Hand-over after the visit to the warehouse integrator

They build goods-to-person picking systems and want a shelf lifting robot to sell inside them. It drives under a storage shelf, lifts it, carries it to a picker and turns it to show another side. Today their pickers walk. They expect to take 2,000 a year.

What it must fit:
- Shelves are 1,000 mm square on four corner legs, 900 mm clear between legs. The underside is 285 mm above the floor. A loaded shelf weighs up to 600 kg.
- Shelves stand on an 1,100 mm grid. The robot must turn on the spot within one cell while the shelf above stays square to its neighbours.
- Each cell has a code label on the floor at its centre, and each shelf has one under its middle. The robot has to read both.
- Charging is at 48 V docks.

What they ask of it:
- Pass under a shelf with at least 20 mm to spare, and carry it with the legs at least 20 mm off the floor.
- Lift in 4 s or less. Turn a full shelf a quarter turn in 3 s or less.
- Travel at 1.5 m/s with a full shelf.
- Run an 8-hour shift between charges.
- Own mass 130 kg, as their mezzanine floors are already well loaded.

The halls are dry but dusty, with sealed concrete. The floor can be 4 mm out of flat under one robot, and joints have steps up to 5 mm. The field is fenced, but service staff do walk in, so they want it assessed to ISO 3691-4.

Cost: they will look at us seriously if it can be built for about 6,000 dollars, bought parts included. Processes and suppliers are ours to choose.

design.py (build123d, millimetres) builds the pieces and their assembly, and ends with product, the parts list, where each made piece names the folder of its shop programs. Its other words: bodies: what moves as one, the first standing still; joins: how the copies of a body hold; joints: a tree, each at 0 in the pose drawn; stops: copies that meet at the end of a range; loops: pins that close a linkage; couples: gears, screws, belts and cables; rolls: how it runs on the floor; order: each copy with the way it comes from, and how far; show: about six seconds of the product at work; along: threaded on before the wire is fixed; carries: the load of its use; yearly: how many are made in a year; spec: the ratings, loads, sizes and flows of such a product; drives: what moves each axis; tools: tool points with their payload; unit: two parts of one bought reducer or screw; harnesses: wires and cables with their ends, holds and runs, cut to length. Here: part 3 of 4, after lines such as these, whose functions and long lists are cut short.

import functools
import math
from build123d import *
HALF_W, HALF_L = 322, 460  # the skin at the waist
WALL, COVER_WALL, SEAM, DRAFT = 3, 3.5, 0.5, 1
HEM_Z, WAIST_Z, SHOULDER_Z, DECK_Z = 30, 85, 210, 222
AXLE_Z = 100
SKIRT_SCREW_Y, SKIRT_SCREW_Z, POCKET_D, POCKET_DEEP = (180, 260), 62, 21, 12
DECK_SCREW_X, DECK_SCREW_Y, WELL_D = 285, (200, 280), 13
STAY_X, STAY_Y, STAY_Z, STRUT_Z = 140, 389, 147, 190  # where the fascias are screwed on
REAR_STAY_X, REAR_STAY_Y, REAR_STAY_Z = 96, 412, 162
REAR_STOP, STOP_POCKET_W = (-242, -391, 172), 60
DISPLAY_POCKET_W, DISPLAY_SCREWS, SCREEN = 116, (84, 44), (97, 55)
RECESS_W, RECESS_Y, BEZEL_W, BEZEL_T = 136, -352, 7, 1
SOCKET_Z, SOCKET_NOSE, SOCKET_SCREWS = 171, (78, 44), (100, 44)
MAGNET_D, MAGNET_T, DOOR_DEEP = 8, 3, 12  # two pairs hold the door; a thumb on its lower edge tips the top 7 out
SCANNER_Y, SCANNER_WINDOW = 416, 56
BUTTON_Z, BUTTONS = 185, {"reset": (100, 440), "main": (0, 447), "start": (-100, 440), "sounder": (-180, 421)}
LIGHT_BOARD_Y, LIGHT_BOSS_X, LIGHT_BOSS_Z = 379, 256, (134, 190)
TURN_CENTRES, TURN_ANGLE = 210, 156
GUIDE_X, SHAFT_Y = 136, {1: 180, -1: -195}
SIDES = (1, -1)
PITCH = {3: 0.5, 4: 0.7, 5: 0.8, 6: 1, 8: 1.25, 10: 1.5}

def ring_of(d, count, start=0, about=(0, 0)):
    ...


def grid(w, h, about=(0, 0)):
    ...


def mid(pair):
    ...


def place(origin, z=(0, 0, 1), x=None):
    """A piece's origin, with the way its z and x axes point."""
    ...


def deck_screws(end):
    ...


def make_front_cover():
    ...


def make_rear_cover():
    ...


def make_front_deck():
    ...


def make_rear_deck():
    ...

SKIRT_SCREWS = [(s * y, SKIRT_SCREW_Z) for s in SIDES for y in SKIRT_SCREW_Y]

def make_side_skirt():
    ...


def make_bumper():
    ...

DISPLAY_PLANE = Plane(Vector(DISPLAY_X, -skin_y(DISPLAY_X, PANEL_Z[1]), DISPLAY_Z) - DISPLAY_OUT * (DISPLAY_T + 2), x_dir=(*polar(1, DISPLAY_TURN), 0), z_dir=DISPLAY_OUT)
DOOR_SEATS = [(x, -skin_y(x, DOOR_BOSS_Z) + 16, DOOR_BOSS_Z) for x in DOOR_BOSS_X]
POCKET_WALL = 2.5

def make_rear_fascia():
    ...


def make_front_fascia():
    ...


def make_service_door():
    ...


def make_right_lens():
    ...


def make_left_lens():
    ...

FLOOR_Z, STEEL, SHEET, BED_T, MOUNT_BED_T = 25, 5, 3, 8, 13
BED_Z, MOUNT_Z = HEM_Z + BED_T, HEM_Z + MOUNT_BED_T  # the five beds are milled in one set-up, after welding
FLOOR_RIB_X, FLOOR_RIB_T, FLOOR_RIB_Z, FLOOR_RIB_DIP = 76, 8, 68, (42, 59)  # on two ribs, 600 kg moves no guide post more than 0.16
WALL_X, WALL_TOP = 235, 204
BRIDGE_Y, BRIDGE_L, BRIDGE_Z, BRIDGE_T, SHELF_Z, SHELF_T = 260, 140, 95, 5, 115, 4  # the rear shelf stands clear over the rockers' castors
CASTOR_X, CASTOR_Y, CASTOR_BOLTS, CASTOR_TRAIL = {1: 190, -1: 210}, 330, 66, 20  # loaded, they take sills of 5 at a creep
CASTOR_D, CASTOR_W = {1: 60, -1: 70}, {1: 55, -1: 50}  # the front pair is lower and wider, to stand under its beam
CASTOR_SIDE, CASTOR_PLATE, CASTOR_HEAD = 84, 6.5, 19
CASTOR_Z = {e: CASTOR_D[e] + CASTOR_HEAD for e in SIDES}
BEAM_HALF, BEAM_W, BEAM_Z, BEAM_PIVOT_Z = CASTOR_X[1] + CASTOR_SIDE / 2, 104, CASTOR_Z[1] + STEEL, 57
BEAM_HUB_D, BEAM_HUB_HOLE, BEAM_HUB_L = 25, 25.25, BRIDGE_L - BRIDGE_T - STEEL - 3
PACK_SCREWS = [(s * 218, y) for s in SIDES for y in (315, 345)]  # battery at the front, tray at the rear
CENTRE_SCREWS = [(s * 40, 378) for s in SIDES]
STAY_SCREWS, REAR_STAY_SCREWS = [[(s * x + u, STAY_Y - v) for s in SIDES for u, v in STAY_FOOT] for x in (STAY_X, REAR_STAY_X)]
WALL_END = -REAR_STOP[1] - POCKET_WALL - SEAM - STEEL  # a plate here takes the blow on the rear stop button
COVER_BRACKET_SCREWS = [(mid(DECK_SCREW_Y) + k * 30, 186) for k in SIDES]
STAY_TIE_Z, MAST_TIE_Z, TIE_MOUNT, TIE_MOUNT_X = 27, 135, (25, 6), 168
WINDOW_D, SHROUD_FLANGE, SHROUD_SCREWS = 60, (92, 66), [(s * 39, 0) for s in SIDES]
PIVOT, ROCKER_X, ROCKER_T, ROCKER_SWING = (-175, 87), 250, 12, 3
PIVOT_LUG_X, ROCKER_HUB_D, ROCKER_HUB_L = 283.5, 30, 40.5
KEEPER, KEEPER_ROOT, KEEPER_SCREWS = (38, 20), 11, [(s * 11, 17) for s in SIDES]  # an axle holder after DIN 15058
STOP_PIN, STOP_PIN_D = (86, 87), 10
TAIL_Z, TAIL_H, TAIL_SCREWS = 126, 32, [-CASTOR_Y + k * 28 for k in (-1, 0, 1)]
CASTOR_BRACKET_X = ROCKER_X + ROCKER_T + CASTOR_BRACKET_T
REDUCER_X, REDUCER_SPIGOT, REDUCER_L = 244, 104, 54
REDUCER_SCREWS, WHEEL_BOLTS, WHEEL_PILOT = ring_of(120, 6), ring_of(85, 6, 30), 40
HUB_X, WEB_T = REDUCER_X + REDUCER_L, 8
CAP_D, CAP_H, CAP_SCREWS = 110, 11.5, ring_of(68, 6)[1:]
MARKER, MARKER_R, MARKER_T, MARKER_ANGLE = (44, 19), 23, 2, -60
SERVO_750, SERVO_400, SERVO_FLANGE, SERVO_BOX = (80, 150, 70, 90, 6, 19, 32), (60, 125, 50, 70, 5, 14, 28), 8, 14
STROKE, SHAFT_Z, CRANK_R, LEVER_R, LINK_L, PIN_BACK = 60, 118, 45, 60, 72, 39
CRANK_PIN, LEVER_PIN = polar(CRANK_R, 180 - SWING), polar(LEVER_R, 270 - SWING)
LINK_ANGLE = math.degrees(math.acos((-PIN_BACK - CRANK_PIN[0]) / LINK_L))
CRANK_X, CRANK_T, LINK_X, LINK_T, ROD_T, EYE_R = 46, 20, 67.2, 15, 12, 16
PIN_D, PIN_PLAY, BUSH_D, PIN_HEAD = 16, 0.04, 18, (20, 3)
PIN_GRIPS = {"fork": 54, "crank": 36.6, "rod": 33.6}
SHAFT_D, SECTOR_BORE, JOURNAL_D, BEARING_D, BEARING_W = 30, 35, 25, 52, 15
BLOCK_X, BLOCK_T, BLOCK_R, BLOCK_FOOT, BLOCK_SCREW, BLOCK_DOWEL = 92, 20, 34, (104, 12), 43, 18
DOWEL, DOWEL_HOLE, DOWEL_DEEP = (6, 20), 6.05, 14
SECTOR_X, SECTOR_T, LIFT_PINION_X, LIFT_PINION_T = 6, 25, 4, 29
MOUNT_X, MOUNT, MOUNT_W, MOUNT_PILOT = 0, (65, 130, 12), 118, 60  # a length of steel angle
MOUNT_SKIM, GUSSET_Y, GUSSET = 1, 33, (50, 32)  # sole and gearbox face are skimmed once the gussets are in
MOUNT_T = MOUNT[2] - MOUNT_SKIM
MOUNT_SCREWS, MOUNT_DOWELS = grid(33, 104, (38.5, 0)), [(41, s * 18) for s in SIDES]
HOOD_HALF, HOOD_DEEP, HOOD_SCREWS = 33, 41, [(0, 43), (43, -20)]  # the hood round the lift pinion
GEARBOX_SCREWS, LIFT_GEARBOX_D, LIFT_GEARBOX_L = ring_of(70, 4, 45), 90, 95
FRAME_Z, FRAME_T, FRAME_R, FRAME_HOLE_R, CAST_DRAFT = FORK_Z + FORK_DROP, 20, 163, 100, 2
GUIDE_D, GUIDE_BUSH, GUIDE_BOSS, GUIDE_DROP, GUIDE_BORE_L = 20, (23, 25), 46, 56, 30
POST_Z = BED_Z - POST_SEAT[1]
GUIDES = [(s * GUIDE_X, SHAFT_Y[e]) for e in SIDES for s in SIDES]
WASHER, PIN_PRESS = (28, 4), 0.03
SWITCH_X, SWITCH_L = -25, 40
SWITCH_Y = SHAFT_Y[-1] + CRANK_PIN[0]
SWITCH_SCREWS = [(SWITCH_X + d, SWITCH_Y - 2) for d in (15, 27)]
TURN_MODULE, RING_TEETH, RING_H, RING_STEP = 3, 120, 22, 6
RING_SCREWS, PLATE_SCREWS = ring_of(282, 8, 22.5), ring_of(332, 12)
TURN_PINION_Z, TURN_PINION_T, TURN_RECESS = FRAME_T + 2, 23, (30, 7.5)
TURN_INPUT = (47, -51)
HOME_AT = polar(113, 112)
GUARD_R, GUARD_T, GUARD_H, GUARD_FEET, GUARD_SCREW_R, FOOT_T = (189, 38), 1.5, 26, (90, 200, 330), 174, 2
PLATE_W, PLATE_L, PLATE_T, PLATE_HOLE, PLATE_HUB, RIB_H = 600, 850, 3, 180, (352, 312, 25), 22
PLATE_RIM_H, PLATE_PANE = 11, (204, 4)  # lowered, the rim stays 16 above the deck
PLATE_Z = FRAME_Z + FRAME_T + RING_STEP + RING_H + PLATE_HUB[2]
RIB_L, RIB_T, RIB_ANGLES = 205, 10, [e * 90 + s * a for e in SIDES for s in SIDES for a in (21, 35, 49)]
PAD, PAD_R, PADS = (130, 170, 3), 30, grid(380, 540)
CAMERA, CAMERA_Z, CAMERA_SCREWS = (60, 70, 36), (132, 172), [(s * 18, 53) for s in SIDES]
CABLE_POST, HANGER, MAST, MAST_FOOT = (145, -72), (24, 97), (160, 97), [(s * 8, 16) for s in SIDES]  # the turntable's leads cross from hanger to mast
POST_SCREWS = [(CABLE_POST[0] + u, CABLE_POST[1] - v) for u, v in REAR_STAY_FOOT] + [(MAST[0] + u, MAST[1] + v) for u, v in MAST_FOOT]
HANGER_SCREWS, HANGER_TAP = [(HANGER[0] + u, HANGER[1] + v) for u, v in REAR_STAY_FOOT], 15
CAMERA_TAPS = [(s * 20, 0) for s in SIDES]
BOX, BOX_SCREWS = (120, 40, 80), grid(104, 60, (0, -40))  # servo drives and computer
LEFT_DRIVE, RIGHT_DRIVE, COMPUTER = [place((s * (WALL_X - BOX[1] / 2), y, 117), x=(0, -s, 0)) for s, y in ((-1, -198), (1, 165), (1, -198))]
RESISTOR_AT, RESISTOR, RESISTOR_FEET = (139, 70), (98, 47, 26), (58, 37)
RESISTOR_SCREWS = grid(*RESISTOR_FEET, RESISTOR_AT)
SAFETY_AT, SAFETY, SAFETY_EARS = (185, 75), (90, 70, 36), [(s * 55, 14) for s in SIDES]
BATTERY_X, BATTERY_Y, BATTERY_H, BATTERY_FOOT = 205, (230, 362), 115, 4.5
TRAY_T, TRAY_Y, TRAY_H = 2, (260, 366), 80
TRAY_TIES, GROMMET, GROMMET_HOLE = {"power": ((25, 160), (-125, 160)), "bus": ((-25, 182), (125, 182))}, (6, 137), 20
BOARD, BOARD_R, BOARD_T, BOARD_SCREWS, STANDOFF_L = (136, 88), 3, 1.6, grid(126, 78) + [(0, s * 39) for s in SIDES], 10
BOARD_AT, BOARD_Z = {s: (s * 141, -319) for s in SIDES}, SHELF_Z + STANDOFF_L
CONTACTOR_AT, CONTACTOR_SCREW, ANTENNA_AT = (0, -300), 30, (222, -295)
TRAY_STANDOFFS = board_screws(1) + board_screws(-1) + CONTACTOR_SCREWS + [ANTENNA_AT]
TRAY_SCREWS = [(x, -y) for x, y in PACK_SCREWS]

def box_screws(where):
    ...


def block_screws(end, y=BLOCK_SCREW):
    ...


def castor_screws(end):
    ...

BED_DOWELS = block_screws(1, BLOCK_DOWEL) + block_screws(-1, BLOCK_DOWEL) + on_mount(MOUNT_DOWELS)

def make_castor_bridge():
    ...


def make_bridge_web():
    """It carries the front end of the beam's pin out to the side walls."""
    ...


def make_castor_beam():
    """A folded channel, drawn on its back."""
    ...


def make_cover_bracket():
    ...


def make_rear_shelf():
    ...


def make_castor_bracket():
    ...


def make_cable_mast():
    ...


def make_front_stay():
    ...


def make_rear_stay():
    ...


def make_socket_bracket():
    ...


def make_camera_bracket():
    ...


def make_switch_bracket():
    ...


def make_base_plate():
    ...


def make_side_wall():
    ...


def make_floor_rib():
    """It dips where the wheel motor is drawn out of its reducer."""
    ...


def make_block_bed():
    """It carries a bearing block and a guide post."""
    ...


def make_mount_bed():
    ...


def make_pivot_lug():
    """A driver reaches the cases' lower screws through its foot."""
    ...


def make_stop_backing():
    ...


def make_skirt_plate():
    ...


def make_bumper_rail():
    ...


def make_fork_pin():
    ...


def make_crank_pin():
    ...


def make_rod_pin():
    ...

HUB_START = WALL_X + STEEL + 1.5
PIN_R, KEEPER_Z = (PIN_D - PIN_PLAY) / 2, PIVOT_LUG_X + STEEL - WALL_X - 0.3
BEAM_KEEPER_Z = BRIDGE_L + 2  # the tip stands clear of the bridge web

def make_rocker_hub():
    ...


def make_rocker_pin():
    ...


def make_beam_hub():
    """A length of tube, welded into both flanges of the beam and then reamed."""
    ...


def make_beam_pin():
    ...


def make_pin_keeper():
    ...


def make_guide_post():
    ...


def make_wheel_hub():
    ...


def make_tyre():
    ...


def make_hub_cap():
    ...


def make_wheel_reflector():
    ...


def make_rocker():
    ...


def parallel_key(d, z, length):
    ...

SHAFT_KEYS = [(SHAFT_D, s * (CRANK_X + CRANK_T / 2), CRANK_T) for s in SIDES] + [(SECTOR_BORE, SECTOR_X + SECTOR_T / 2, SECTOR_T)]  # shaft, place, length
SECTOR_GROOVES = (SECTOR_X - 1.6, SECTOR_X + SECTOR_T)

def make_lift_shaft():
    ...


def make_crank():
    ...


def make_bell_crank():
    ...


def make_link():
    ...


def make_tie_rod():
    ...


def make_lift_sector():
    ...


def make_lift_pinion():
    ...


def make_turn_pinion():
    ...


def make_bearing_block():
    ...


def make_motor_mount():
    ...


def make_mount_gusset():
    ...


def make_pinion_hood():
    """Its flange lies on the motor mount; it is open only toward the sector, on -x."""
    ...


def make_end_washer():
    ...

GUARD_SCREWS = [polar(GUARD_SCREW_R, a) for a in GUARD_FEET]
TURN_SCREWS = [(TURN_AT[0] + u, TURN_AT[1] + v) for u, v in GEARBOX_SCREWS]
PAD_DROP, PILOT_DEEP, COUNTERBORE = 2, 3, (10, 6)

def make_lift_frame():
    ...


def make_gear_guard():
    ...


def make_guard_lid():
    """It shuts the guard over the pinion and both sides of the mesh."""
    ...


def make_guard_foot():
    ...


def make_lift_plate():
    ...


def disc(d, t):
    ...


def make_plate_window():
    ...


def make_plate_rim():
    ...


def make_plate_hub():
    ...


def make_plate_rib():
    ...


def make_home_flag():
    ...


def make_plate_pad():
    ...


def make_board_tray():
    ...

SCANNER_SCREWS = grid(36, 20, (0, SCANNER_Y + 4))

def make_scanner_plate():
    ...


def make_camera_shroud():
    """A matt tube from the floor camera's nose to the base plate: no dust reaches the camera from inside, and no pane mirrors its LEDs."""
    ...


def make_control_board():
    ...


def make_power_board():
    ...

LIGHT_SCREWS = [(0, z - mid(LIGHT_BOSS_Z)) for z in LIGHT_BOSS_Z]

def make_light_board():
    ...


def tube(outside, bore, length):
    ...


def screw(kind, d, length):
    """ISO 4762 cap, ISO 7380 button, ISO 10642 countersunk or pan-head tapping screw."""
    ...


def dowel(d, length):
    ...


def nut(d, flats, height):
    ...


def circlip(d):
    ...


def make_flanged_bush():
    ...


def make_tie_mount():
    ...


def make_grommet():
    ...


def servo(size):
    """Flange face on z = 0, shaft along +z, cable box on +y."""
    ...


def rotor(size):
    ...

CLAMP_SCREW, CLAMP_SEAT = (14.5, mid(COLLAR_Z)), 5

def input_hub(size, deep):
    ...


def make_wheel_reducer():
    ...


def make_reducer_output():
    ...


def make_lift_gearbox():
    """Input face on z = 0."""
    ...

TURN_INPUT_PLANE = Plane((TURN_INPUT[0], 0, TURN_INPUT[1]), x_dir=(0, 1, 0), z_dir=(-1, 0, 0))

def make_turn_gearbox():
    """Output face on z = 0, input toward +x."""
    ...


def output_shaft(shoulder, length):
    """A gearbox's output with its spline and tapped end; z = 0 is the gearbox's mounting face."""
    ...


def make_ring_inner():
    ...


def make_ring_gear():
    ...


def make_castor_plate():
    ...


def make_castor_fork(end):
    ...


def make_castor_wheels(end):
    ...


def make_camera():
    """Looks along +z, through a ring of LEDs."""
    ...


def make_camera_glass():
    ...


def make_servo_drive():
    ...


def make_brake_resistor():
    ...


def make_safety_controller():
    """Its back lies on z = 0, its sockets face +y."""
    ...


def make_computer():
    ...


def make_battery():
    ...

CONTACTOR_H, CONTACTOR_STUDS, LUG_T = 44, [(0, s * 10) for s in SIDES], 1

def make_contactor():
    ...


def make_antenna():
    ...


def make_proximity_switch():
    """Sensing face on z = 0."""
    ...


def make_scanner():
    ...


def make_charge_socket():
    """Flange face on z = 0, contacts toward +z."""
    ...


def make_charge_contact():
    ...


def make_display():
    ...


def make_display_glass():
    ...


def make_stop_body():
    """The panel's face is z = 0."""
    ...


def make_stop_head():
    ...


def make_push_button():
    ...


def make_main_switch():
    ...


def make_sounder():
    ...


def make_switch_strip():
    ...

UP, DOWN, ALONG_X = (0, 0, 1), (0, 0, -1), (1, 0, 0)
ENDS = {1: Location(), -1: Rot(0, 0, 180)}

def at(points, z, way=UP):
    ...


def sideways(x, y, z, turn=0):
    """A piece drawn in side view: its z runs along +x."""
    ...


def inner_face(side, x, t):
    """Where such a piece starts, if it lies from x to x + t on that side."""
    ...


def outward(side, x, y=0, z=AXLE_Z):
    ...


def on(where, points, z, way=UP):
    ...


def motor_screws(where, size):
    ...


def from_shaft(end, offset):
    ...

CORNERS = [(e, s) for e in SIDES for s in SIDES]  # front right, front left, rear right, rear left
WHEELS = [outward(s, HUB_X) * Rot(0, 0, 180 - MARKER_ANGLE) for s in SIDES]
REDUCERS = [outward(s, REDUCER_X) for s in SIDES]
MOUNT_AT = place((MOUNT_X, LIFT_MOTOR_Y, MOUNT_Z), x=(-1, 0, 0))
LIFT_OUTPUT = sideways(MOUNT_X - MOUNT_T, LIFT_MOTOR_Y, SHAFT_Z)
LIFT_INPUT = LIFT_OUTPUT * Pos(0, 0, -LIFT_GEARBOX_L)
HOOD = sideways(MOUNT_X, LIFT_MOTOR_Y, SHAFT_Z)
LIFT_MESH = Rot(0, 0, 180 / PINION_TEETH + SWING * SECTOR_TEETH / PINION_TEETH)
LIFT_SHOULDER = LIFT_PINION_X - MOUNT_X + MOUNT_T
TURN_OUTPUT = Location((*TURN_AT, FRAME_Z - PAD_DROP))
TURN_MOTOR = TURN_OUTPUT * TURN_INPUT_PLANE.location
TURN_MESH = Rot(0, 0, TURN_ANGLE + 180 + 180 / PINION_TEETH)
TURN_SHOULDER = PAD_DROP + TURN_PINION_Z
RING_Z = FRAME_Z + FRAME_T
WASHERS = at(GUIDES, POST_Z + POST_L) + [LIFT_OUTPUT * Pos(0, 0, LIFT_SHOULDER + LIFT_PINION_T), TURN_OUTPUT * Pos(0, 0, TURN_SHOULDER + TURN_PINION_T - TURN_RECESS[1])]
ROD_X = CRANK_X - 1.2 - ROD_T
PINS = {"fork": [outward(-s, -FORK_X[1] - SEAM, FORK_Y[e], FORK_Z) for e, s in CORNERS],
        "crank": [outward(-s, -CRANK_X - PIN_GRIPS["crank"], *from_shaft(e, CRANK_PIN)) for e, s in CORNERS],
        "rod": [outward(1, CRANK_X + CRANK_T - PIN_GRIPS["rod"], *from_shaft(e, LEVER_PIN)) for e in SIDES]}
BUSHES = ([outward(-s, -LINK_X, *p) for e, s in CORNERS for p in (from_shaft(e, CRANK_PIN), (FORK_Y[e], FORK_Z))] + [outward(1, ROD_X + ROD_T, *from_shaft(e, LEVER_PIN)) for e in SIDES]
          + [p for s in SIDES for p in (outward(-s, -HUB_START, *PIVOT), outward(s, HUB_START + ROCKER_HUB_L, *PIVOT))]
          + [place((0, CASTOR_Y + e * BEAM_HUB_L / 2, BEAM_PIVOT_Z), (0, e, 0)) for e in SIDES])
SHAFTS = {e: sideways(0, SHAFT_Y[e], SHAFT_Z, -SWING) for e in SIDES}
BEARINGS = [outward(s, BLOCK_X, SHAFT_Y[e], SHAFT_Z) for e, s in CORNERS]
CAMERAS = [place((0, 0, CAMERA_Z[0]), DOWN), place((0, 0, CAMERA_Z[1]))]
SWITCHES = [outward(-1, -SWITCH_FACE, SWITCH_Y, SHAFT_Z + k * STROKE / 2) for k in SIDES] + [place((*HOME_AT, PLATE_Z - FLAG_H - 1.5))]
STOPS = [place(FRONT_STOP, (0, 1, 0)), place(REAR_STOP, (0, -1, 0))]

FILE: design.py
PANEL = {name: place((x, y, BUTTON_Z), (0, 1, 0)) for name, (x, y) in BUTTONS.items()}
SOCKET_Y = RECESS_Y + POCKET_WALL + SHEET
SOCKET = place((0, SOCKET_Y, SOCKET_Z), (0, -1, 0))
LIGHTS = [place((s * LIGHT_BOSS_X, LIGHT_BOARD_Y - BOARD_T, mid(LIGHT_BOSS_Z)), (0, 1, 0), (s, 0, 0)) for s in SIDES]
SKIRTS = [outward(s, HALF_W, 0, 0) for s in SIDES]
OUTER_X = WALL_X + STEEL
KEEPERS = [outward(s, PIVOT_LUG_X + STEEL, *PIVOT) for s in SIDES]
BEAM_KEEPER = place((0, BRIDGE_Y, BEAM_PIVOT_Z), (0, -1, 0))
CASTORS = {e: [Pos(s * CASTOR_X[e], e * CASTOR_Y, CASTOR_Z[e]) for s in SIDES] for e in SIDES}
CASTOR_AXLES = {e: [Pos(s * CASTOR_X[e], e * CASTOR_Y - CASTOR_TRAIL, CASTOR_D[e] / 2) for s in SIDES] for e in SIDES}

SAFETY_BOX = outward(-1, OUTER_X, *SAFETY_AT)


def copies(piece, places):
    return [p * piece for p in places]


if __name__ == "__main__":
    assembly = Compound(children=[
        Location((0, 0, FLOOR_Z)) * make_base_plate(),  # Base plate-1
        *copies(make_block_bed(), [Pos(0, SHAFT_Y[e], HEM_Z) * ENDS[s] for e, s in CORNERS]),  # Block bed
        MOUNT_AT * Pos(0, 0, -MOUNT_BED_T) * make_mount_bed(),  # Mount bed-1
        *copies(make_floor_rib(), [sideways(inner_face(s, FLOOR_RIB_X, FLOOR_RIB_T), 0, 0) for s in SIDES]),  # Floor rib
        place((0, BRIDGE_Y, BRIDGE_Z), DOWN, (-1, 0, 0)) * make_castor_bridge(),  # Castor bridge-1
        place((0, BRIDGE_Y + BRIDGE_L - STEEL, BRIDGE_Z - BRIDGE_T), (0, 1, 0)) * make_bridge_web(),  # Bridge web-1
        place((0, -BRIDGE_Y, SHELF_Z), DOWN) * make_rear_shelf(),  # Rear shelf-1
        *copies(make_side_wall(), [sideways(inner_face(s, WALL_X, STEEL), 0, 0) for s in SIDES]),  # Side wall
        *copies(make_bumper_rail(), [ENDS[e] * Pos(0, 0, HEM_Z) for e in SIDES]),  # Bumper rail
        *copies(make_pivot_lug(), [sideways(inner_face(s, PIVOT_LUG_X, STEEL), PIVOT[0], HEM_Z) for s in SIDES]),  # Pivot lug
        *copies(make_skirt_plate(), [outward(s, HALF_W - POCKET_DEEP - WALL - STEEL, e * mid(SKIRT_SCREW_Y), HEM_Z) for e, s in CORNERS]),  # Skirt plate
        place((REAR_STOP[0], -WALL_END, SHELF_Z), (0, -1, 0)) * make_stop_backing(),  # Stop backing-1
        place((0, CASTOR_Y, BEAM_Z), DOWN) * make_castor_beam(),  # Castor beam-1
        place((0, CASTOR_Y - BEAM_HUB_L / 2, BEAM_PIVOT_Z), (0, 1, 0)) * make_beam_hub(),  # Beam hub-1
        BEAM_KEEPER * Pos(0, 0, -BEAM_KEEPER_Z) * make_beam_pin(),  # Beam pin-1
        *copies(make_castor_plate(), CASTORS[1]),  # Front castor plate
        *copies(make_castor_fork(1), CASTORS[1]),  # Front castor fork
        *copies(make_castor_wheels(1), CASTOR_AXLES[1]),  # Front castor wheel
        *copies(make_castor_plate(), CASTORS[-1]),  # Castor plate
        *copies(make_castor_fork(-1), CASTORS[-1]),  # Castor fork
        *copies(make_castor_wheels(-1), CASTOR_AXLES[-1]),  # Castor wheel
        *copies(screw("cap", 6, 12), [p for e in SIDES for p in at(castor_screws(e), CASTOR_Z[e] - CASTOR_PLATE, DOWN)]),  # Castor screw
        *copies(make_rocker(), [sideways(inner_face(s, ROCKER_X, ROCKER_T), 0, 0) for s in SIDES]),  # Rocker
        *copies(make_rocker_hub(), [outward(s, HUB_START, *PIVOT) for s in SIDES]),  # Rocker hub
        *copies(dowel(STOP_PIN_D, 28), [outward(-s, -ROCKER_X - ROCKER_T, *STOP_PIN) for s in SIDES]),  # Rocker stop pin
        *copies(make_rocker_pin(), [k * Pos(0, 0, -KEEPER_Z) for k in KEEPERS]),  # Rocker pin
        *copies(make_pin_keeper(), KEEPERS + [BEAM_KEEPER]),  # Pin keeper
        *copies(screw("button", 5, 8), [p for k in KEEPERS + [BEAM_KEEPER] for p in on(k, KEEPER_SCREWS, SHEET)]),  # Keeper screw
        *copies(make_castor_bracket(), [place((s * CASTOR_BRACKET_X, -CASTOR_Y, CASTOR_Z[-1]), x=(0, s, 0)) for s in SIDES]),  # Castor bracket
        *copies(screw("cap", 8, 20), [outward(s, CASTOR_BRACKET_X, y, TAIL_Z) for s in SIDES for y in TAIL_SCREWS]),  # Castor bracket screw
        *copies(make_wheel_reducer(), REDUCERS),  # Wheel reducer
        *copies(input_hub(SERVO_750, 44), REDUCERS),  # Reducer input
        *copies(make_reducer_output(), REDUCERS),  # Reducer output
        *copies(screw("cap", 6, 20), [p for r in REDUCERS for p in on(r, REDUCER_SCREWS, ROCKER_X - REDUCER_X, DOWN)]),  # Reducer screw
        *copies(servo(SERVO_750), REDUCERS),  # Wheel motor
        *copies(rotor(SERVO_750), REDUCERS),  # Wheel rotor
        *copies(screw("cap", 6, 20), [p for r in REDUCERS for p in motor_screws(r, SERVO_750)]),  # Wheel motor screw
        *copies(make_tie_mount(), at([(s * TIE_MOUNT_X, 0) for s in SIDES], AXLE_Z + SERVO_750[0] / 2)),  # Tie mount
        *copies(make_wheel_hub(), WHEELS),  # Wheel hub
        *copies(make_tyre(), WHEELS),  # Tyre
        *copies(screw("cap", 8, 20), [p for w in WHEELS for p in on(w, WHEEL_BOLTS, WEB_T)]),  # Wheel bolt
        *copies(make_hub_cap(), [w * Pos(0, 0, WEB_T) for w in WHEELS]),  # Hub cap
        *copies(screw("cap", 5, 10), [p for w in WHEELS for p in on(w, CAP_SCREWS, WEB_T + POCKET_WALL)]),  # Hub cap screw
        *copies(make_wheel_reflector(), [w * Pos(MARKER_R, 0, WEB_T + CAP_H - SEAM) for w in WHEELS]),  # Wheel reflector
        *copies(make_guide_post(), at(GUIDES, POST_Z)),  # Guide post
        *copies(screw("button", 10, 25), at(GUIDES, HEM_Z, DOWN)),  # Post screw
        *copies(make_lift_shaft(), SHAFTS.values()),  # Lift shaft
        *copies(parallel_key(SHAFT_D, 0, CRANK_T), [SHAFTS[e] * ENDS[way] * Pos(0, 0, s * SHAFT_KEYS[0][1]) for e in SIDES for s, way in ((1, 1), (1, -1), (-1, 1))]),  # Crank key
        *copies(parallel_key(*SHAFT_KEYS[2]), [SHAFTS[-1] * ENDS[way] for way in SIDES]),  # Sector key
        SHAFTS[-1] * Pos(0, 0, SECTOR_X) * make_lift_sector(),  # Lift sector-1
        *copies(circlip(SECTOR_BORE), [SHAFTS[-1] * Pos(0, 0, z + 0.05) * Rot(0, 0, 180) for z in SECTOR_GROOVES]),  # Sector circlip
        *copies(make_bell_crank(), [SHAFTS[e] * Pos(0, 0, CRANK_X) for e in SIDES]),  # Bell crank
        *copies(make_crank(), [SHAFTS[e] * Pos(0, 0, -CRANK_X - CRANK_T) for e in SIDES]),  # Crank
        *copies(circlip(SHAFT_D), [outward(s, CRANK_X + CRANK_T + 0.05, SHAFT_Y[e], SHAFT_Z) for e, s in CORNERS]),  # Crank circlip
        *copies(tube(33.6, JOURNAL_D, BEARING_W), BEARINGS),  # Bearing inner ring
        *copies(tube(BEARING_D, 33.7, BEARING_W), BEARINGS),  # Bearing outer ring
        *copies(make_bearing_block(), [outward(-s, -BLOCK_X - BLOCK_T, SHAFT_Y[e], SHAFT_Z) for e, s in CORNERS]),  # Bearing block
        *copies(screw("cap", 8, 20), at(block_screws(1) + block_screws(-1), BED_Z + BLOCK_FOOT[1])),  # Block screw
        *copies(make_link(), [sideways(inner_face(s, LINK_X, LINK_T), *from_shaft(e, CRANK_PIN), LINK_ANGLE) for e, s in CORNERS]),  # Link
        sideways(ROD_X, *from_shaft(-1, LEVER_PIN)) * make_tie_rod(),  # Tie rod-1
        *copies(make_flanged_bush(), BUSHES),  # Flanged bush
        *copies(make_fork_pin(), PINS["fork"]),  # Fork pin
        *copies(make_crank_pin(), PINS["crank"]),  # Crank pin
        *copies(make_rod_pin(), PINS["rod"]),  # Rod pin
        *copies(circlip(PIN_D), [p * Pos(0, 0, PIN_GRIPS[kind] + 0.05) for kind in PINS for p in PINS[kind]]),  # Pin circlip
        MOUNT_AT * make_motor_mount(),  # Motor mount-1
        *copies(make_mount_gusset(), [MOUNT_AT * place((MOUNT[2], y, MOUNT_T), (0, -1, 0)) for y in (GUSSET_Y + STEEL, -GUSSET_Y)]),  # Mount gusset
        *copies(dowel(*DOWEL), at(BED_DOWELS, HEM_Z)),  # Bed dowel
        *copies(screw("cap", 8, 20), on(MOUNT_AT, MOUNT_SCREWS, MOUNT_T)),  # Mount screw
        LIFT_INPUT * make_lift_gearbox(),  # Lift gearbox-1
        LIFT_INPUT * input_hub(SERVO_400, LIFT_GEARBOX_L - 36),  # Lift gearbox input-1
        LIFT_OUTPUT * LIFT_MESH * output_shaft(LIFT_SHOULDER, LIFT_PINION_T),  # Lift gearbox output-1
        *copies(screw("button", 6, 20), on(LIFT_OUTPUT, GEARBOX_SCREWS, MOUNT_T)),  # Lift gearbox screw
        LIFT_OUTPUT * LIFT_MESH * Pos(0, 0, LIFT_SHOULDER) * make_lift_pinion(),  # Lift pinion-1
        *copies(servo(SERVO_400), [LIFT_INPUT, TURN_MOTOR]),  # Servo motor
        *copies(rotor(SERVO_400), [LIFT_INPUT, TURN_MOTOR]),  # Servo rotor
        *copies(screw("cap", 5, 20), motor_screws(LIFT_INPUT, SERVO_400) + motor_screws(TURN_MOTOR, SERVO_400)),  # Servo screw
        *copies(screw("cap", 4, 12), [p * place((CLAMP_SCREW[0], CLAMP_SEAT, CLAMP_SCREW[1]), (0, 1, 0)) for p in REDUCERS + [LIFT_INPUT, TURN_MOTOR]]),  # Clamp screw
        *copies(make_end_washer(), WASHERS),  # End washer
        *copies(screw("button", 6, 12), [w * Pos(0, 0, WASHER[1]) for w in WASHERS]),  # End screw
        HOOD * make_pinion_hood(),  # Pinion hood-1
        *copies(screw("button", 4, 8), on(HOOD, HOOD_SCREWS, POCKET_WALL)),  # Hood screw
        place((SWITCH_X, SWITCH_SCREWS[0][1], HEM_Z), x=(0, -1, 0)) * make_switch_bracket(),  # Switch bracket-1
        *copies(screw("button", 5, 8), at(SWITCH_SCREWS, HEM_Z + SHEET)),  # Switch bracket screw
        *copies(make_proximity_switch(), SWITCHES),  # Proximity switch
        *copies(nut(8, 13, 4), [sideways(x, SWITCH_Y, p.position.Z) for x in (SWITCH_X + SHEET, SWITCH_X - 4) for p in SWITCHES[:2]] + at([HOME_AT], RING_Z - PILOT_DEEP)),  # Switch nut
        Location((0, 0, FRAME_Z)) * make_lift_frame(),  # Lift frame-1
        *copies(tube(GUIDE_BUSH[0], GUIDE_D, GUIDE_BUSH[1]), at(GUIDES, FRAME_Z - GUIDE_DROP)),  # Guide bush
        TURN_OUTPUT * make_turn_gearbox(),  # Turn gearbox-1
        TURN_MOTOR * input_hub(SERVO_400, TURN_INPUT[0] + 5),  # Turn gearbox input-1
        TURN_OUTPUT * TURN_MESH * output_shaft(TURN_SHOULDER, TURN_PINION_T - TURN_RECESS[1]),  # Turn gearbox output-1
        *copies(screw("cap", 5, 25), at(TURN_SCREWS, RING_Z - COUNTERBORE[1])),  # Turn gearbox screw
        TURN_OUTPUT * TURN_MESH * Pos(0, 0, TURN_SHOULDER) * make_turn_pinion(),  # Turn pinion-1
        Location((0, 0, RING_Z + FOOT_T), TURN_ANGLE) * make_gear_guard(),  # Gear guard-1
        Location((0, 0, RING_Z + FOOT_T + GUARD_H - GUARD_T), TURN_ANGLE) * make_guard_lid(),  # Guard lid-1
        *copies(make_guard_foot(), [Location((*p, RING_Z), a) for p, a in zip(GUARD_SCREWS, GUARD_FEET)]),  # Guard foot
        *copies(screw("button", 5, 12), at(GUARD_SCREWS, RING_Z + FOOT_T)),  # Guard screw
        Location((0, 0, RING_Z)) * make_ring_inner(),  # Slewing ring inner-1
        Location((0, 0, RING_Z)) * make_ring_gear(),  # Slewing ring gear-1
        *copies(screw("cap", 8, 30), at(RING_SCREWS, RING_Z + RING_H - 8)),  # Ring screw
        Location((0, 0, PLATE_Z)) * make_lift_plate(),  # Lift plate-1
        Location((0, 0, PLATE_Z - PLATE_HUB[2])) * make_plate_hub(),  # Plate hub-1
        *copies(make_plate_rib(), [Rot(0, 0, a) * place((PLATE_HUB[0] / 2, RIB_T / 2, PLATE_Z), (0, -1, 0)) for a in RIB_ANGLES]),  # Plate rib
        *copies(make_plate_rim(), [ENDS[e] * Pos(0, 0, PLATE_Z - PLATE_RIM_H) for e in SIDES]),  # Plate rim
        place((HOME_AT[0], HOME_AT[1] + BED_T / 2, PLATE_Z), (0, -1, 0)) * make_home_flag(),  # Home flag-1
        *copies(make_plate_pad(), at(PADS, PLATE_Z + PLATE_T)),  # Plate pad
        Location((0, 0, PLATE_Z - PLATE_PANE[1])) * make_plate_window(),  # Plate window-1
        *copies(screw("flat", 6, 40), at(PLATE_SCREWS, PLATE_Z)),  # Plate screw
        Location((0, 0, HEM_Z)) * make_camera_shroud(),  # Camera shroud-1
        *copies(screw("button", 4, 8), at(SHROUD_SCREWS, HEM_Z + POCKET_WALL)),  # Shroud screw
        Location((0, CAMERA[1] / 2, HEM_Z)) * make_camera_bracket(),  # Camera bracket-1
        *copies(make_rear_stay(), [place((*CABLE_POST, HEM_Z), x=(-1, 0, 0)), place((*HANGER, FRAME_Z), DOWN, (-1, 0, 0))]),  # Cable post
        *copies(screw("button", 5, 12), at(HANGER_SCREWS, FRAME_Z - SHEET, DOWN)),  # Hanger screw
        Location((*MAST, HEM_Z)) * make_cable_mast(),  # Cable mast-1
        *copies(screw("button", 5, 8), at(CAMERA_SCREWS + POST_SCREWS, HEM_Z + SHEET)),  # Camera bracket screw
        *copies(make_camera(), CAMERAS),  # Camera
        *copies(make_camera_glass(), CAMERAS),  # Camera glass
        *copies(screw("button", 4, 8), [place((x, CAMERA[1] / 2 + SHEET, z), (0, 1, 0)) for z in CAMERA_Z for x, _ in CAMERA_TAPS]),  # Camera screw
        *copies(make_servo_drive(), [RIGHT_DRIVE, LEFT_DRIVE]),  # Servo drive
        COMPUTER * make_computer(),  # Navigation computer-1
        *copies(screw("button", 4, 12), [outward(s, OUTER_X, p.Y, p.Z) for s, where in ((1, RIGHT_DRIVE), (1, COMPUTER), (-1, LEFT_DRIVE)) for p in box_screws(where)]),  # Case screw
        Location((*RESISTOR_AT, HEM_Z)) * make_brake_resistor(),  # Brake resistor-1
        *copies(screw("button", 4, 8), at(RESISTOR_SCREWS, HEM_Z + SHEET)),  # Resistor screw
        SAFETY_BOX * make_safety_controller(),  # Safety controller-1
        *copies(screw("button", 4, 8), on(SAFETY_BOX, SAFETY_EARS, SHEET)),  # Controller screw
        Location((0, 0, BRIDGE_Z)) * make_battery(),  # Battery-1
        *copies(screw("button", 5, 10), at(PACK_SCREWS, BRIDGE_Z + BATTERY_FOOT)),  # Battery screw
        place((0, -TRAY_Y[0], SHELF_Z), x=(-1, 0, 0)) * make_board_tray(),  # Board tray-1
        place((GROMMET[0], -TRAY_Y[0], GROMMET[1]), (0, -1, 0)) * make_grommet(),  # Grommet-1
        *copies(tube(10, 5.3, 1), at(TRAY_SCREWS, SHELF_Z + TRAY_T)),  # Tray washer
        *copies(screw("button", 5, 8), at(TRAY_SCREWS, SHELF_Z + TRAY_T + 1)),  # Tray screw
        *copies(tube(4.2, 3, STANDOFF_L), at(TRAY_STANDOFFS, SHELF_Z)),  # Standoff
        Location((*BOARD_AT[1], BOARD_Z)) * make_power_board(),  # Power board-1
        Location((*BOARD_AT[-1], BOARD_Z)) * make_control_board(),  # Control board-1
        Location((*CONTACTOR_AT, BOARD_Z)) * make_contactor(),  # Contactor-1
        *copies(nut(5, 8, 4.7), on(Pos(*CONTACTOR_AT), CONTACTOR_STUDS, BOARD_Z + CONTACTOR_H + LUG_T)),  # Terminal nut
        *copies(screw("button", 3, 8), at(TRAY_STANDOFFS[:-1], BOARD_Z + BOARD_T)),  # Board screw
        Location((*ANTENNA_AT, BOARD_Z)) * make_antenna(),  # Antenna-1
        *copies(make_front_stay(), [place((s * STAY_X, STAY_Y, BRIDGE_Z), x=(-1, 0, 0)) for s in SIDES]),  # Front stay
        *copies(make_rear_stay(), at([(s * REAR_STAY_X, -REAR_STAY_Y) for s in SIDES], SHELF_Z)),  # Rear stay
        place((0, SOCKET_Y, SHELF_Z), x=(-1, 0, 0)) * make_socket_bracket(),  # Socket bracket-1
        Location((0, 0, BRIDGE_Z)) * make_scanner_plate(),  # Scanner plate-1
        *copies(screw("button", 5, 8), at(CENTRE_SCREWS, BRIDGE_Z + SHEET) + on(ENDS[-1], REAR_STAY_SCREWS + CENTRE_SCREWS, SHELF_Z + SHEET)),  # Bracket screw
        *copies(screw("button", 5, 10), at(STAY_SCREWS, BRIDGE_Z + STEEL)),  # Stay screw
        Location((0, SCANNER_Y, BRIDGE_Z + SHEET)) * make_scanner(),  # Laser scanner-1
        *copies(screw("button", 4, 8), at(SCANNER_SCREWS, BRIDGE_Z, DOWN)),  # Scanner screw
        SOCKET * make_charge_socket(),  # Charging socket-1
        *copies(make_charge_contact(), [SOCKET * ENDS[e] for e in SIDES]),  # Charging contact
        *copies(dowel(5, 3), on(SOCKET, [(0, s * 8) for s in SIDES], 10)),  # Pilot contact
        *copies(screw("button", 4, 12), on(SOCKET, grid(*SOCKET_SCREWS), SHEET + POCKET_WALL)),  # Socket screw
        *copies(make_switch_strip(), ENDS.values()),  # Switch strip
        *copies(make_bumper(), ENDS.values()),  # Bumper
        Location() * make_front_cover(),  # Front cover-1
        Location() * make_rear_cover(),  # Rear cover-1
        Location() * make_front_fascia(),  # Front fascia-1
        Location() * make_rear_fascia(),  # Rear fascia-1
        *copies(screw("tapping", 4.2, 16), [place((s * STAY_X, STAY_Y - STEEL, STAY_Z), (0, -1, 0)) for s in SIDES]),  # Front fascia screw
        *copies(screw("tapping", 4.2, 13), [place((s * REAR_STAY_X, SHEET - REAR_STAY_Y, REAR_STAY_Z), (0, 1, 0)) for s in SIDES]),  # Rear fascia screw
        Location() * make_service_door(),  # Service door-1
        *copies(disc(MAGNET_D, MAGNET_T), [place((x, y - k * MAGNET_T, z), (0, -1, 0)) for k in (0, 1) for x, y, z in DOOR_SEATS]),  # Door magnet
        DISPLAY_PLANE.location * make_display(),  # Display-1
        DISPLAY_PLANE.location * make_display_glass(),  # Display glass-1
        *copies(screw("button", 3, 8), on(DISPLAY_PLANE.location, grid(*DISPLAY_SCREWS), -POCKET_WALL, DOWN)),  # Display screw
        *copies(make_stop_body(), STOPS),  # Stop button body
        *copies(make_stop_head(), STOPS),  # Stop button head
        *copies(nut(22, 27, 5), [p * Pos(0, 0, -POCKET_WALL - 5) for p in STOPS]),  # Stop button nut
        PANEL["reset"] * make_push_button(),  # Reset button-1
        PANEL["main"] * make_main_switch(),  # Main switch-1
        PANEL["start"] * make_push_button(),  # Start button-1
        PANEL["sounder"] * make_sounder(),  # Sounder-1
        *copies(nut(16, 19, 3), [p * Pos(0, 0, -POCKET_WALL - 3) for p in PANEL.values()]),  # Panel nut
        Location() * make_right_lens(),  # Right lens-1
        Location() * make_left_lens(),  # Left lens-1
        *copies(make_light_board(), LIGHTS),  # Light board
        *copies(screw("tapping", 2.9, 9.5), [p for board in LIGHTS for p in on(board, LIGHT_SCREWS, 0, DOWN)]),  # Light screw
        *copies(make_cover_bracket(), [place((s * OUTER_X, e * mid(DECK_SCREW_Y), SHOULDER_Z - WALL), DOWN, (0, s, 0)) for e, s in CORNERS]),  # Cover bracket
        *copies(screw("button", 5, 10), [outward(s, OUTER_X + STEEL, e * y, z) for s in SIDES for e in SIDES for y, z in COVER_BRACKET_SCREWS]),  # Cover bracket screw
        Location() * make_front_deck(),  # Front deck-1
        Location() * make_rear_deck(),  # Rear deck-1
        *copies(screw("button", 5, 12), at(deck_screws(1) + deck_screws(-1), SHOULDER_Z + WALL)),  # Deck screw
        *copies(make_side_skirt(), SKIRTS),  # Side skirt
        *copies(tube(15, 5.3, 1.2), [p for s in SKIRTS for p in on(s, SKIRT_SCREWS, -POCKET_DEEP)]),  # Skirt washer
        *copies(screw("button", 5, 10), [p for s in SKIRTS for p in on(s, SKIRT_SCREWS, 1.2 - POCKET_DEEP)]),  # Skirt screw
    ])


# ---------------------------------------------------------------- the product
def c(piece, first=1, last=None):
    """Names of copies, from first to last."""
    return [f"{piece}-{k}" for k in range(first, (last or first) + 1)]


def each(k, *pieces):
    return [f"{piece}-{k}" for piece in pieces]


def batch(piece, k, count):
    """The k-th set of count copies."""
    return c(piece, (k - 1) * count + 1, k * count)


def made(material, finish, *names):
    return {name: {"folder": name.lower().replace(" ", "_"), "material": material, "finish": finish} for name in names}


def standard(size, *names, finish="zinc steel"):
    return {name: {"bought": size, "finish": finish} for name in names}


def unit(name, material, finish, grams, threads=()):
    return {"bought": name, "material": material, "finish": finish, "grams": grams, **({"threads": list(threads)} if threads else {})}


def threads(points, d, z, plane=Plane.XY, pitch=None, male=False):
    return [{"male": male, "d": d, "pitch": pitch or PITCH[d], "from": list(plane.from_local_coords((*p, z[0]))), "to": list(plane.from_local_coords((*p, z[1])))} for p in points]

def motor_threads(size, plane=Plane.XY):
    return threads(ring_of(size[3], 4, 45), size[4], (0, 15), plane)


AXIS, CLAMP_THREAD = [(0, 0)], threads([CLAMP_SCREW], 4, (0.75, 13), Plane.XZ)
S235, S355, BLACK, ORANGE, DARK = "mild steel S235", "structural steel S355", "#1a1b1d paint", "#ee6a0a plastic", "#1d1e20 plastic"
WHEEL_SERVO = "servo motor 48 V 750 W, 2.4 Nm, 3000 rpm, 80 flange, with 24 V 3.2 Nm brake and encoder"
SMALL_SERVO = "servo motor 48 V 400 W, 1.27 Nm, 3000 rpm, 60 flange, with 24 V 2 Nm brake and encoder"
WHEEL_REDUCER = "planetary wheel reducer 15:1, 90 Nm, 4 kN radial, IP65"
LIFT_GEARBOX = "planetary gearbox 90 mm, 160:1, 160 Nm (280 peak), 7.5 kN radial, splined shaft"
TURN_GEARBOX = "right-angle planetary gearbox 62 mm, 50:1, 40 Nm (70 peak, 120 in an emergency stop), splined shaft"
SLEWING_RING = "four-point ball slewing bearing 250 x 366 x 28, sealed, outside gear module 3, 120 teeth"
CASTOR = "twin-wheel swivel castor, plate 84 x 84, 70 mm polyurethane, 300 kg"
FRONT_CASTOR = "twin-wheel swivel castor, plate 84 x 84, 60 mm polyurethane, wide tread, 300 kg"
CODE_CAMERA = "code reading camera USB 5 V 2.5 W, with LED ring light and window"
CHARGE_SOCKET = "docking charge socket 60 V 30 A, with two pilot contacts and leads"
DISPLAY = "4.3 inch touch display module, 24 V 2 W, CAN"
STOP_BUTTON = "emergency stop button 22 mm, 30 mm head, short body, 2 NC"

PIECES = {
    **made(S235, BLACK, "Block bed", "Mount bed", "Floor rib", "Castor bridge", "Bridge web", "Rear shelf", "Side wall", "Bumper rail", "Skirt plate", "Stop backing", "Home flag"),
    **made(S355, BLACK, "Base plate", "Pivot lug", "Lift plate", "Plate hub", "Plate rib", "Plate rim"),
    **made(S235, "zinc steel", "Pin keeper", "Cable mast", "Front stay", "Cover bracket", "Socket bracket", "Switch bracket", "Scanner plate", "Motor mount", "Mount gusset", "Castor beam", "Beam hub"),
    **made(S355, "zinc steel", "Rear stay", "End washer", "Castor bracket"),
    "Cable post": {"folder": "rear_stay", "material": S355, "finish": "zinc steel"},
    **made(S355, "blackened steel", "Rocker", "Rocker hub", "Crank", "Bell crank", "Link", "Tie rod"),
    **made("alloy steel 42CrMo4", "blackened steel", "Lift shaft"),
    **made("steel C45", "blackened steel", "Guide post", "Lift sector"),
    **made("case-hardening steel 16MnCr5", "blackened steel", "Fork pin", "Crank pin", "Rod pin", "Rocker pin", "Beam pin", "Lift pinion", "Turn pinion"),
    **made("aluminium 6061-T6", "aluminium", "Bearing block"),
    **made("aluminium 5052-H32", "aluminium", "Board tray", "Camera bracket"),
    **made("aluminium A356", BLACK, "Lift frame", "Wheel hub"),
    **made("stainless steel 304", "stainless steel", "Gear guard", "Guard lid", "Guard foot"),
    **made("TPU", "#2b2b2b rubber", "Tyre"),  # polyurethane, 93 Shore A
    **made("foam", "#161617 rubber", "Bumper"),  # soft polyurethane with an integral skin
    **made("rubber EPDM", "#161617 rubber", "Plate pad"),
    **made("PC-ABS", ORANGE, "Front cover", "Rear cover"),
    **made("PC-ABS", DARK, "Front deck", "Rear deck", "Front fascia", "Rear fascia", "Service door", "Side skirt", "Hub cap", "Pinion hood", "Camera shroud"),
    **made("PC", "#2fe0a0 plastic", "Right lens", "Left lens"),
    **made("acrylic", ORANGE, "Wheel reflector"),
    **made("acrylic", "clear", "Plate window"),
    **made("FR4", "green", "Power board", "Control board", "Light board"),
    **standard("ISO4762 M5x10", "Hub cap screw", finish="blackened steel"), **standard("ISO4762 M5x20", "Servo screw"),
    **standard("ISO4762 M5x25", "Turn gearbox screw"), **standard("ISO4762 M6x12", "Castor screw"), **standard("ISO4762 M6x20", "Reducer screw", "Wheel motor screw"),
    **standard("ISO4762 M8x20", "Wheel bolt", "Block screw", "Mount screw", "Castor bracket screw"), **standard("ISO4762 M8x30", "Ring screw"), **standard("ISO10642 M6x40", "Plate screw"),
    **standard("ISO7380 M3x8", "Board screw", "Display screw"), **standard("ISO7380 M4x8", "Shroud screw", "Camera screw", "Scanner screw", "Hood screw", "Resistor screw", "Controller screw"),
    **standard("ISO7380 M4x12", "Case screw", "Socket screw", finish="blackened steel"), **standard("ISO7380 M5x8", "Camera bracket screw", "Bracket screw", "Tray screw", "Switch bracket screw", "Keeper screw"),
    **standard("ISO7380 M5x10", "Cover bracket screw", "Stay screw", "Battery screw"),
    **standard("ISO7380 M5x12", "Guard screw", "Deck screw", "Hanger screw", finish="blackened steel"), **standard("ISO7089 M5", "Tray washer"),
    **standard("ISO4762 M4x12", "Clamp screw"),
    **standard("ISO7380 M5x10", "Skirt screw", finish="blackened steel"), **standard("ISO7380 M6x12", "End screw"), **standard("ISO7380 M6x20", "Lift gearbox screw"),
    **standard("ISO7380 M10x25", "Post screw"), **standard("TAPPING 4.2x16", "Front fascia screw"), **standard("TAPPING 4.2x13", "Rear fascia screw"), **standard("TAPPING 2.9x9.5", "Light screw"),
    **standard("ISO2338 10x28", "Rocker stop pin", finish="steel"), **standard("ISO2338 6x20", "Bed dowel", finish="steel"), **standard("ISO4035 M8x1", "Switch nut"),
    **standard("ISO4032 M5", "Terminal nut"), **standard("BEARING 6205", "Bearing inner ring", "Bearing outer ring", finish="steel"),
    **standard("STANDOFF M3x10", "Standoff"),  # self-clinching, drawn without the clinch head
    "Skirt washer": unit("wide washer 5.3 x 15 x 1.2", "steel", "blackened steel", 1.5),  # ISO 7093
    "Crank key": unit("parallel key DIN 6885 B 8 x 7 x 20", "steel C45", "steel", 9),
    "Sector key": unit("parallel key DIN 6885 B 10 x 8 x 25", "steel C45", "steel", 16),
    "Pin circlip": {**unit("shaft circlip DIN 471 16 x 1", "spring steel", "blackened steel", 0.8), "flexible": True},
    "Crank circlip": {**unit("shaft circlip DIN 471 30 x 1.5", "spring steel", "blackened steel", 3.3), "flexible": True},
    "Sector circlip": {**unit("shaft circlip DIN 471 35 x 1.5", "spring steel", "blackened steel", 4), "flexible": True},
    "Flanged bush": unit("flanged composite bush 16 x 18 x 12, flange 24", "mild steel strip with sintered bronze and PTFE lining", "tin-plated steel", 6.3),
    "Guide bush": unit("wrapped composite bush 20 x 23 x 25", "mild steel strip with sintered bronze and PTFE lining", "tin-plated steel", 19),
    "Door magnet": unit("neodymium disc magnet 8 x 3, 10 N", "steel", "nickel", 1.1),
    "Grommet": unit("rubber grommet for a 20 mm hole, 14 bore, 2 mm panel", "rubber", "black rubber", 2),
    "Tie mount": unit("self-adhesive cable tie mount 25 x 25, 105 C", "PA6", "black plastic", 1.5),
    "Castor plate": unit(CASTOR, "steel", "zinc steel", 400),
    "Castor fork": unit(CASTOR, "steel", "zinc steel", 500),
    "Castor wheel": unit(CASTOR, "polyurethane", "#5a2420 plastic", 340),
    "Front castor plate": unit(FRONT_CASTOR, "steel", "zinc steel", 400),
    "Front castor fork": unit(FRONT_CASTOR, "steel", "zinc steel", 480),
    "Front castor wheel": unit(FRONT_CASTOR, "polyurethane", "#5a2420 plastic", 300),
    "Wheel motor": unit(WHEEL_SERVO, "aluminium", BLACK, 2400),
    "Wheel rotor": unit(WHEEL_SERVO, "steel", "steel", 570),
    "Servo motor": unit(SMALL_SERVO, "aluminium", BLACK, 1300),
    "Servo rotor": unit(SMALL_SERVO, "steel", "steel", 310),
    "Wheel reducer": unit(WHEEL_REDUCER, "steel", "blackened steel", 2400, motor_threads(SERVO_750) + threads(REDUCER_SCREWS, 6, (18, 28))),
    "Reducer input": unit(WHEEL_REDUCER, "steel", "steel", 190, CLAMP_THREAD),
    "Reducer output": unit(WHEEL_REDUCER, "steel", "steel", 1150, threads(WHEEL_BOLTS, 8, (REDUCER_L, REDUCER_L - 16))),
    "Lift gearbox": unit(LIFT_GEARBOX, "steel", "blackened steel", 3100, motor_threads(SERVO_400) + threads(GEARBOX_SCREWS, 6, (LIFT_GEARBOX_L, LIFT_GEARBOX_L - 13))),
    "Lift gearbox input": unit(LIFT_GEARBOX, "steel", "steel", 310, CLAMP_THREAD),
    "Lift gearbox output": unit(LIFT_GEARBOX, "steel", "steel", 440, threads(AXIS, 6, (LIFT_SHOULDER + LIFT_PINION_T - 0.3, LIFT_SHOULDER + LIFT_PINION_T - 16))),
    "Turn gearbox": unit(TURN_GEARBOX, "aluminium", BLACK, 1250, motor_threads(SERVO_400, TURN_INPUT_PLANE) + threads(GEARBOX_SCREWS, 5, (0, -13))),
    "Turn gearbox input": unit(TURN_GEARBOX, "steel", "steel", 270, CLAMP_THREAD),
    "Turn gearbox output": unit(TURN_GEARBOX, "steel", "steel", 440, threads(AXIS, 6, [TURN_SHOULDER + TURN_PINION_T - TURN_RECESS[1] - d for d in (0.3, 16)])),
    "Slewing ring inner": unit(SLEWING_RING, "steel", "steel", 4300),
    "Slewing ring gear": unit(SLEWING_RING, "steel", "steel", 4300, threads(PLATE_SCREWS, 6, (RING_STEP + RING_H, RING_STEP))),
    "Proximity switch": unit("inductive proximity sensor M8 x 40, 2 mm range, 24 V PNP, with lead", "brass", "nickel", 15, threads(AXIS, 8, (0, -SWITCH_L), pitch=1, male=True)),
    "Camera": unit(CODE_CAMERA, "aluminium", BLACK, 200, [t for s in SIDES for t in threads(CAMERA_TAPS, 4, (s * CAMERA[1] / 2, s * (CAMERA[1] / 2 - 8)), Plane.XZ)]),
    "Camera glass": unit(CODE_CAMERA, "acrylic", "clear", 5),
    "Servo drive": unit("dual-axis servo drive 48 V (80 V at most), 2 x 20 A (50 A peak), CANopen, STO, inrush limiter, brake chopper, brake outputs with release input", "aluminium", "#3c4f68 paint", 600,
                        threads(BOX_SCREWS, 4, (-BOX[1] / 2, 10 - BOX[1] / 2), Plane.XZ)),
    "Brake resistor": unit("aluminium-clad brake resistor 2.2 ohm, 3 kJ a pulse, with leads", "aluminium", "#c9a23a paint", 180),
    "Safety controller": unit("safety controller 24 V 3 W, PL e, CAN: pulsed, OSSD and 8k2 edge inputs, monitored reset and feedback, four 2 A outputs with off-delay", "PC", "#e8c018 plastic", 220),
    "Navigation computer": unit("fanless box computer 24 V 15 W, with Wi-Fi and CAN", "aluminium", "aluminium", 550, threads(BOX_SCREWS, 4, (-BOX[1] / 2, 10 - BOX[1] / 2), Plane.XZ)),
    "Battery": unit("LiFePO4 battery pack 48 V 25 Ah (15 cells, 54.8 V full), with 50 A fuse, BMS protection, thermistor, shunt and isolator", "steel", "#27303a paint", 13000),
    "Switch strip": unit("safety edge switch strip 16 x 5 x 720, 25 N, 24 V, with 8k2 end resistor, lead and plug", "TPE", "black rubber", 65),
    "Contactor": unit("sealed DC contactor 100 A, 24 V coil 3 W, with mirror contact", "PBT", "black plastic", 190, threads(CONTACTOR_STUDS, 5, (CONTACTOR_H, CONTACTOR_H + 10), male=True)),
    "Antenna": unit("Wi-Fi whip antenna 2.4 and 5 GHz, with lead", "ABS", "black plastic", 12, threads(AXIS, 3, (0, -6), male=True)),
    "Laser scanner": unit("safety laser scanner 24 V 3 W, 3 m field, two OSSD outputs, CAN", "PC", "#101114 plastic", 170, threads([(x, y - SCANNER_Y) for x, y in SCANNER_SCREWS], 4, (0, 8))),
    "Charging socket": unit(CHARGE_SOCKET, "PA6-GF30", "#101114 plastic", 200, threads(grid(*SOCKET_SCREWS), 4, (0, -9))),
    "Charging contact": unit(CHARGE_SOCKET, "copper", "silver", 20),
    "Pilot contact": unit(CHARGE_SOCKET, "copper", "silver", 0.5),
    "Display": unit(DISPLAY, "aluminium", "#101114 paint", 110, threads(grid(*DISPLAY_SCREWS), 3, (0, 6.5))),
    "Display glass": unit(DISPLAY, "PC", "#aebcff plastic", 10),
    "Stop button body": unit(STOP_BUTTON, "PA6", "#e8b818 plastic", 25, threads(AXIS, 22, (-0.5, -13), pitch=1.5, male=True)),
    "Stop button head": unit(STOP_BUTTON, "PA6", "#d0231b plastic", 9),
    "Stop button nut": unit("fixing nut M22 x 1.5", "PA6", "grey plastic", 2, threads(AXIS, 22, (0, 5), pitch=1.5)),
    **{name: unit(kind, "PA6", finish, 12, threads(AXIS, 16, (-0.5, -14), pitch=1, male=True)) for name, kind, finish in (
        ("Reset button", "panel push button 16 mm, momentary, blue, 3 A", "#2a48e0 plastic"), ("Start button", "panel push button 16 mm, momentary, white, 3 A", "white plastic"),
        ("Main switch", "selector switch 16 mm, on-off, 60 V DC 3 A", "#101114 plastic"), ("Sounder", "panel sounder 16 mm, 24 V 0.5 W", "grey plastic"))},
    "Panel nut": unit("panel nut M16 x 1", "brass", "nickel", 3, threads(AXIS, 16, (0, 3), pitch=1)),
}

HANDS = [(1, 1, "right"), (2, -1, "left")]  # copy, side, name
SHAFT_NAMES = [(1, 1, "front shaft"), (2, -1, "rear shaft")]
CORNER_NAMES = [(k + 1, e, s, f"{'front' if e > 0 else 'rear'} {'right' if s > 0 else 'left'}") for k, (e, s) in enumerate(CORNERS)]
CASTOR_PARTS = {part: c(f"Front castor {part}", 1, 2) + c(f"Castor {part}", 1, 2) for part in ("plate", "fork", "wheel")}  # corner by corner
PLATE = each(1, "Lift plate", "Plate hub", "Home flag") + c("Plate rib", 1, len(RIB_ANGLES)) + c("Plate rim", 1, 2)

BODIES = {
    "chassis": ["Base plate-1"],
    "castor beam": each(1, "Castor beam", "Beam hub") + c("Flanged bush", 15, 16) + c("Front castor plate", 1, 2) + c("Castor screw", 1, 8),
    **{f"{hand} rocker": each(k, "Rocker", "Rocker hub", "Rocker stop pin", "Castor bracket", "Wheel reducer", "Wheel motor", "Tie mount") + batch("Reducer screw", k, 6) + batch("Wheel motor screw", k, 4)
       + batch("Flanged bush", 5 + k, 2) + batch("Castor bracket screw", k, 3) + c("Castor plate", k) + batch("Castor screw", 2 + k, 4) for k, _, hand in HANDS},
    **{f"{hand} wheel": each(k, "Reducer output", "Wheel hub", "Tyre", "Hub cap", "Wheel reflector") + batch("Wheel bolt", k, 6) + batch("Hub cap screw", k, 5) for k, _, hand in HANDS},
    **{f"{hand} rotor": each(k, "Wheel rotor", "Reducer input", "Clamp screw") for k, _, hand in HANDS},
    **{f"{corner} fork": [CASTOR_PARTS["fork"][k - 1]] for k, _, _, corner in CORNER_NAMES},
    **{f"{corner} castor": [CASTOR_PARTS["wheel"][k - 1]] for k, _, _, corner in CORNER_NAMES},
    "lift frame": each(1, "Lift frame", "Turn gearbox", "Gear guard", "Guard lid", "Slewing ring inner") + c("Guide bush", 1, 4) + c("Fork pin", 1, 4) + c("Pin circlip", 1, 4)
    + c("Turn gearbox screw", 1, 4) + c("Servo motor", 2) + c("Servo screw", 5, 8) + c("Guard foot", 1, 3) + c("Guard screw", 1, 3) + c("Ring screw", 1, 8)
    + c("Proximity switch", 3) + c("Switch nut", 5) + c("Cable post", 2) + c("Hanger screw", 1, 2),
    "plate": PLATE + each(1, "Slewing ring gear", "Plate window") + c("Plate pad", 1, 4) + c("Plate screw", 1, 12),
    **{name: each(k, "Lift shaft", "Bell crank", "Crank", "Rod pin") + c("Pin circlip", 8 + k) + batch("Pin circlip", 2 + k, 2)
       + [n for piece in ("Crank circlip", "Bearing inner ring", "Crank pin") for n in batch(piece, k, 2)] + batch("Crank key", k, 3)
       + (c("Lift sector") + c("Sector key", 1, 2) + c("Sector circlip", 1, 2)) * (e < 0) for k, e, name in SHAFT_NAMES},
    **{f"{corner} link": c("Link", k) + batch("Flanged bush", k, 2) for k, _, _, corner in CORNER_NAMES},
    "tie rod": c("Tie rod") + c("Flanged bush", 9, 10),
    "lift pinion": each(1, "Lift gearbox output", "Lift pinion") + each(5, "End washer", "End screw"),
    "lift rotor": each(1, "Servo rotor", "Lift gearbox input") + c("Clamp screw", 3),
    "turn pinion": each(1, "Turn gearbox output", "Turn pinion") + each(6, "End washer", "End screw"),
    "turn rotor": c("Servo rotor", 2) + c("Turn gearbox input") + c("Clamp screw", 4),
}
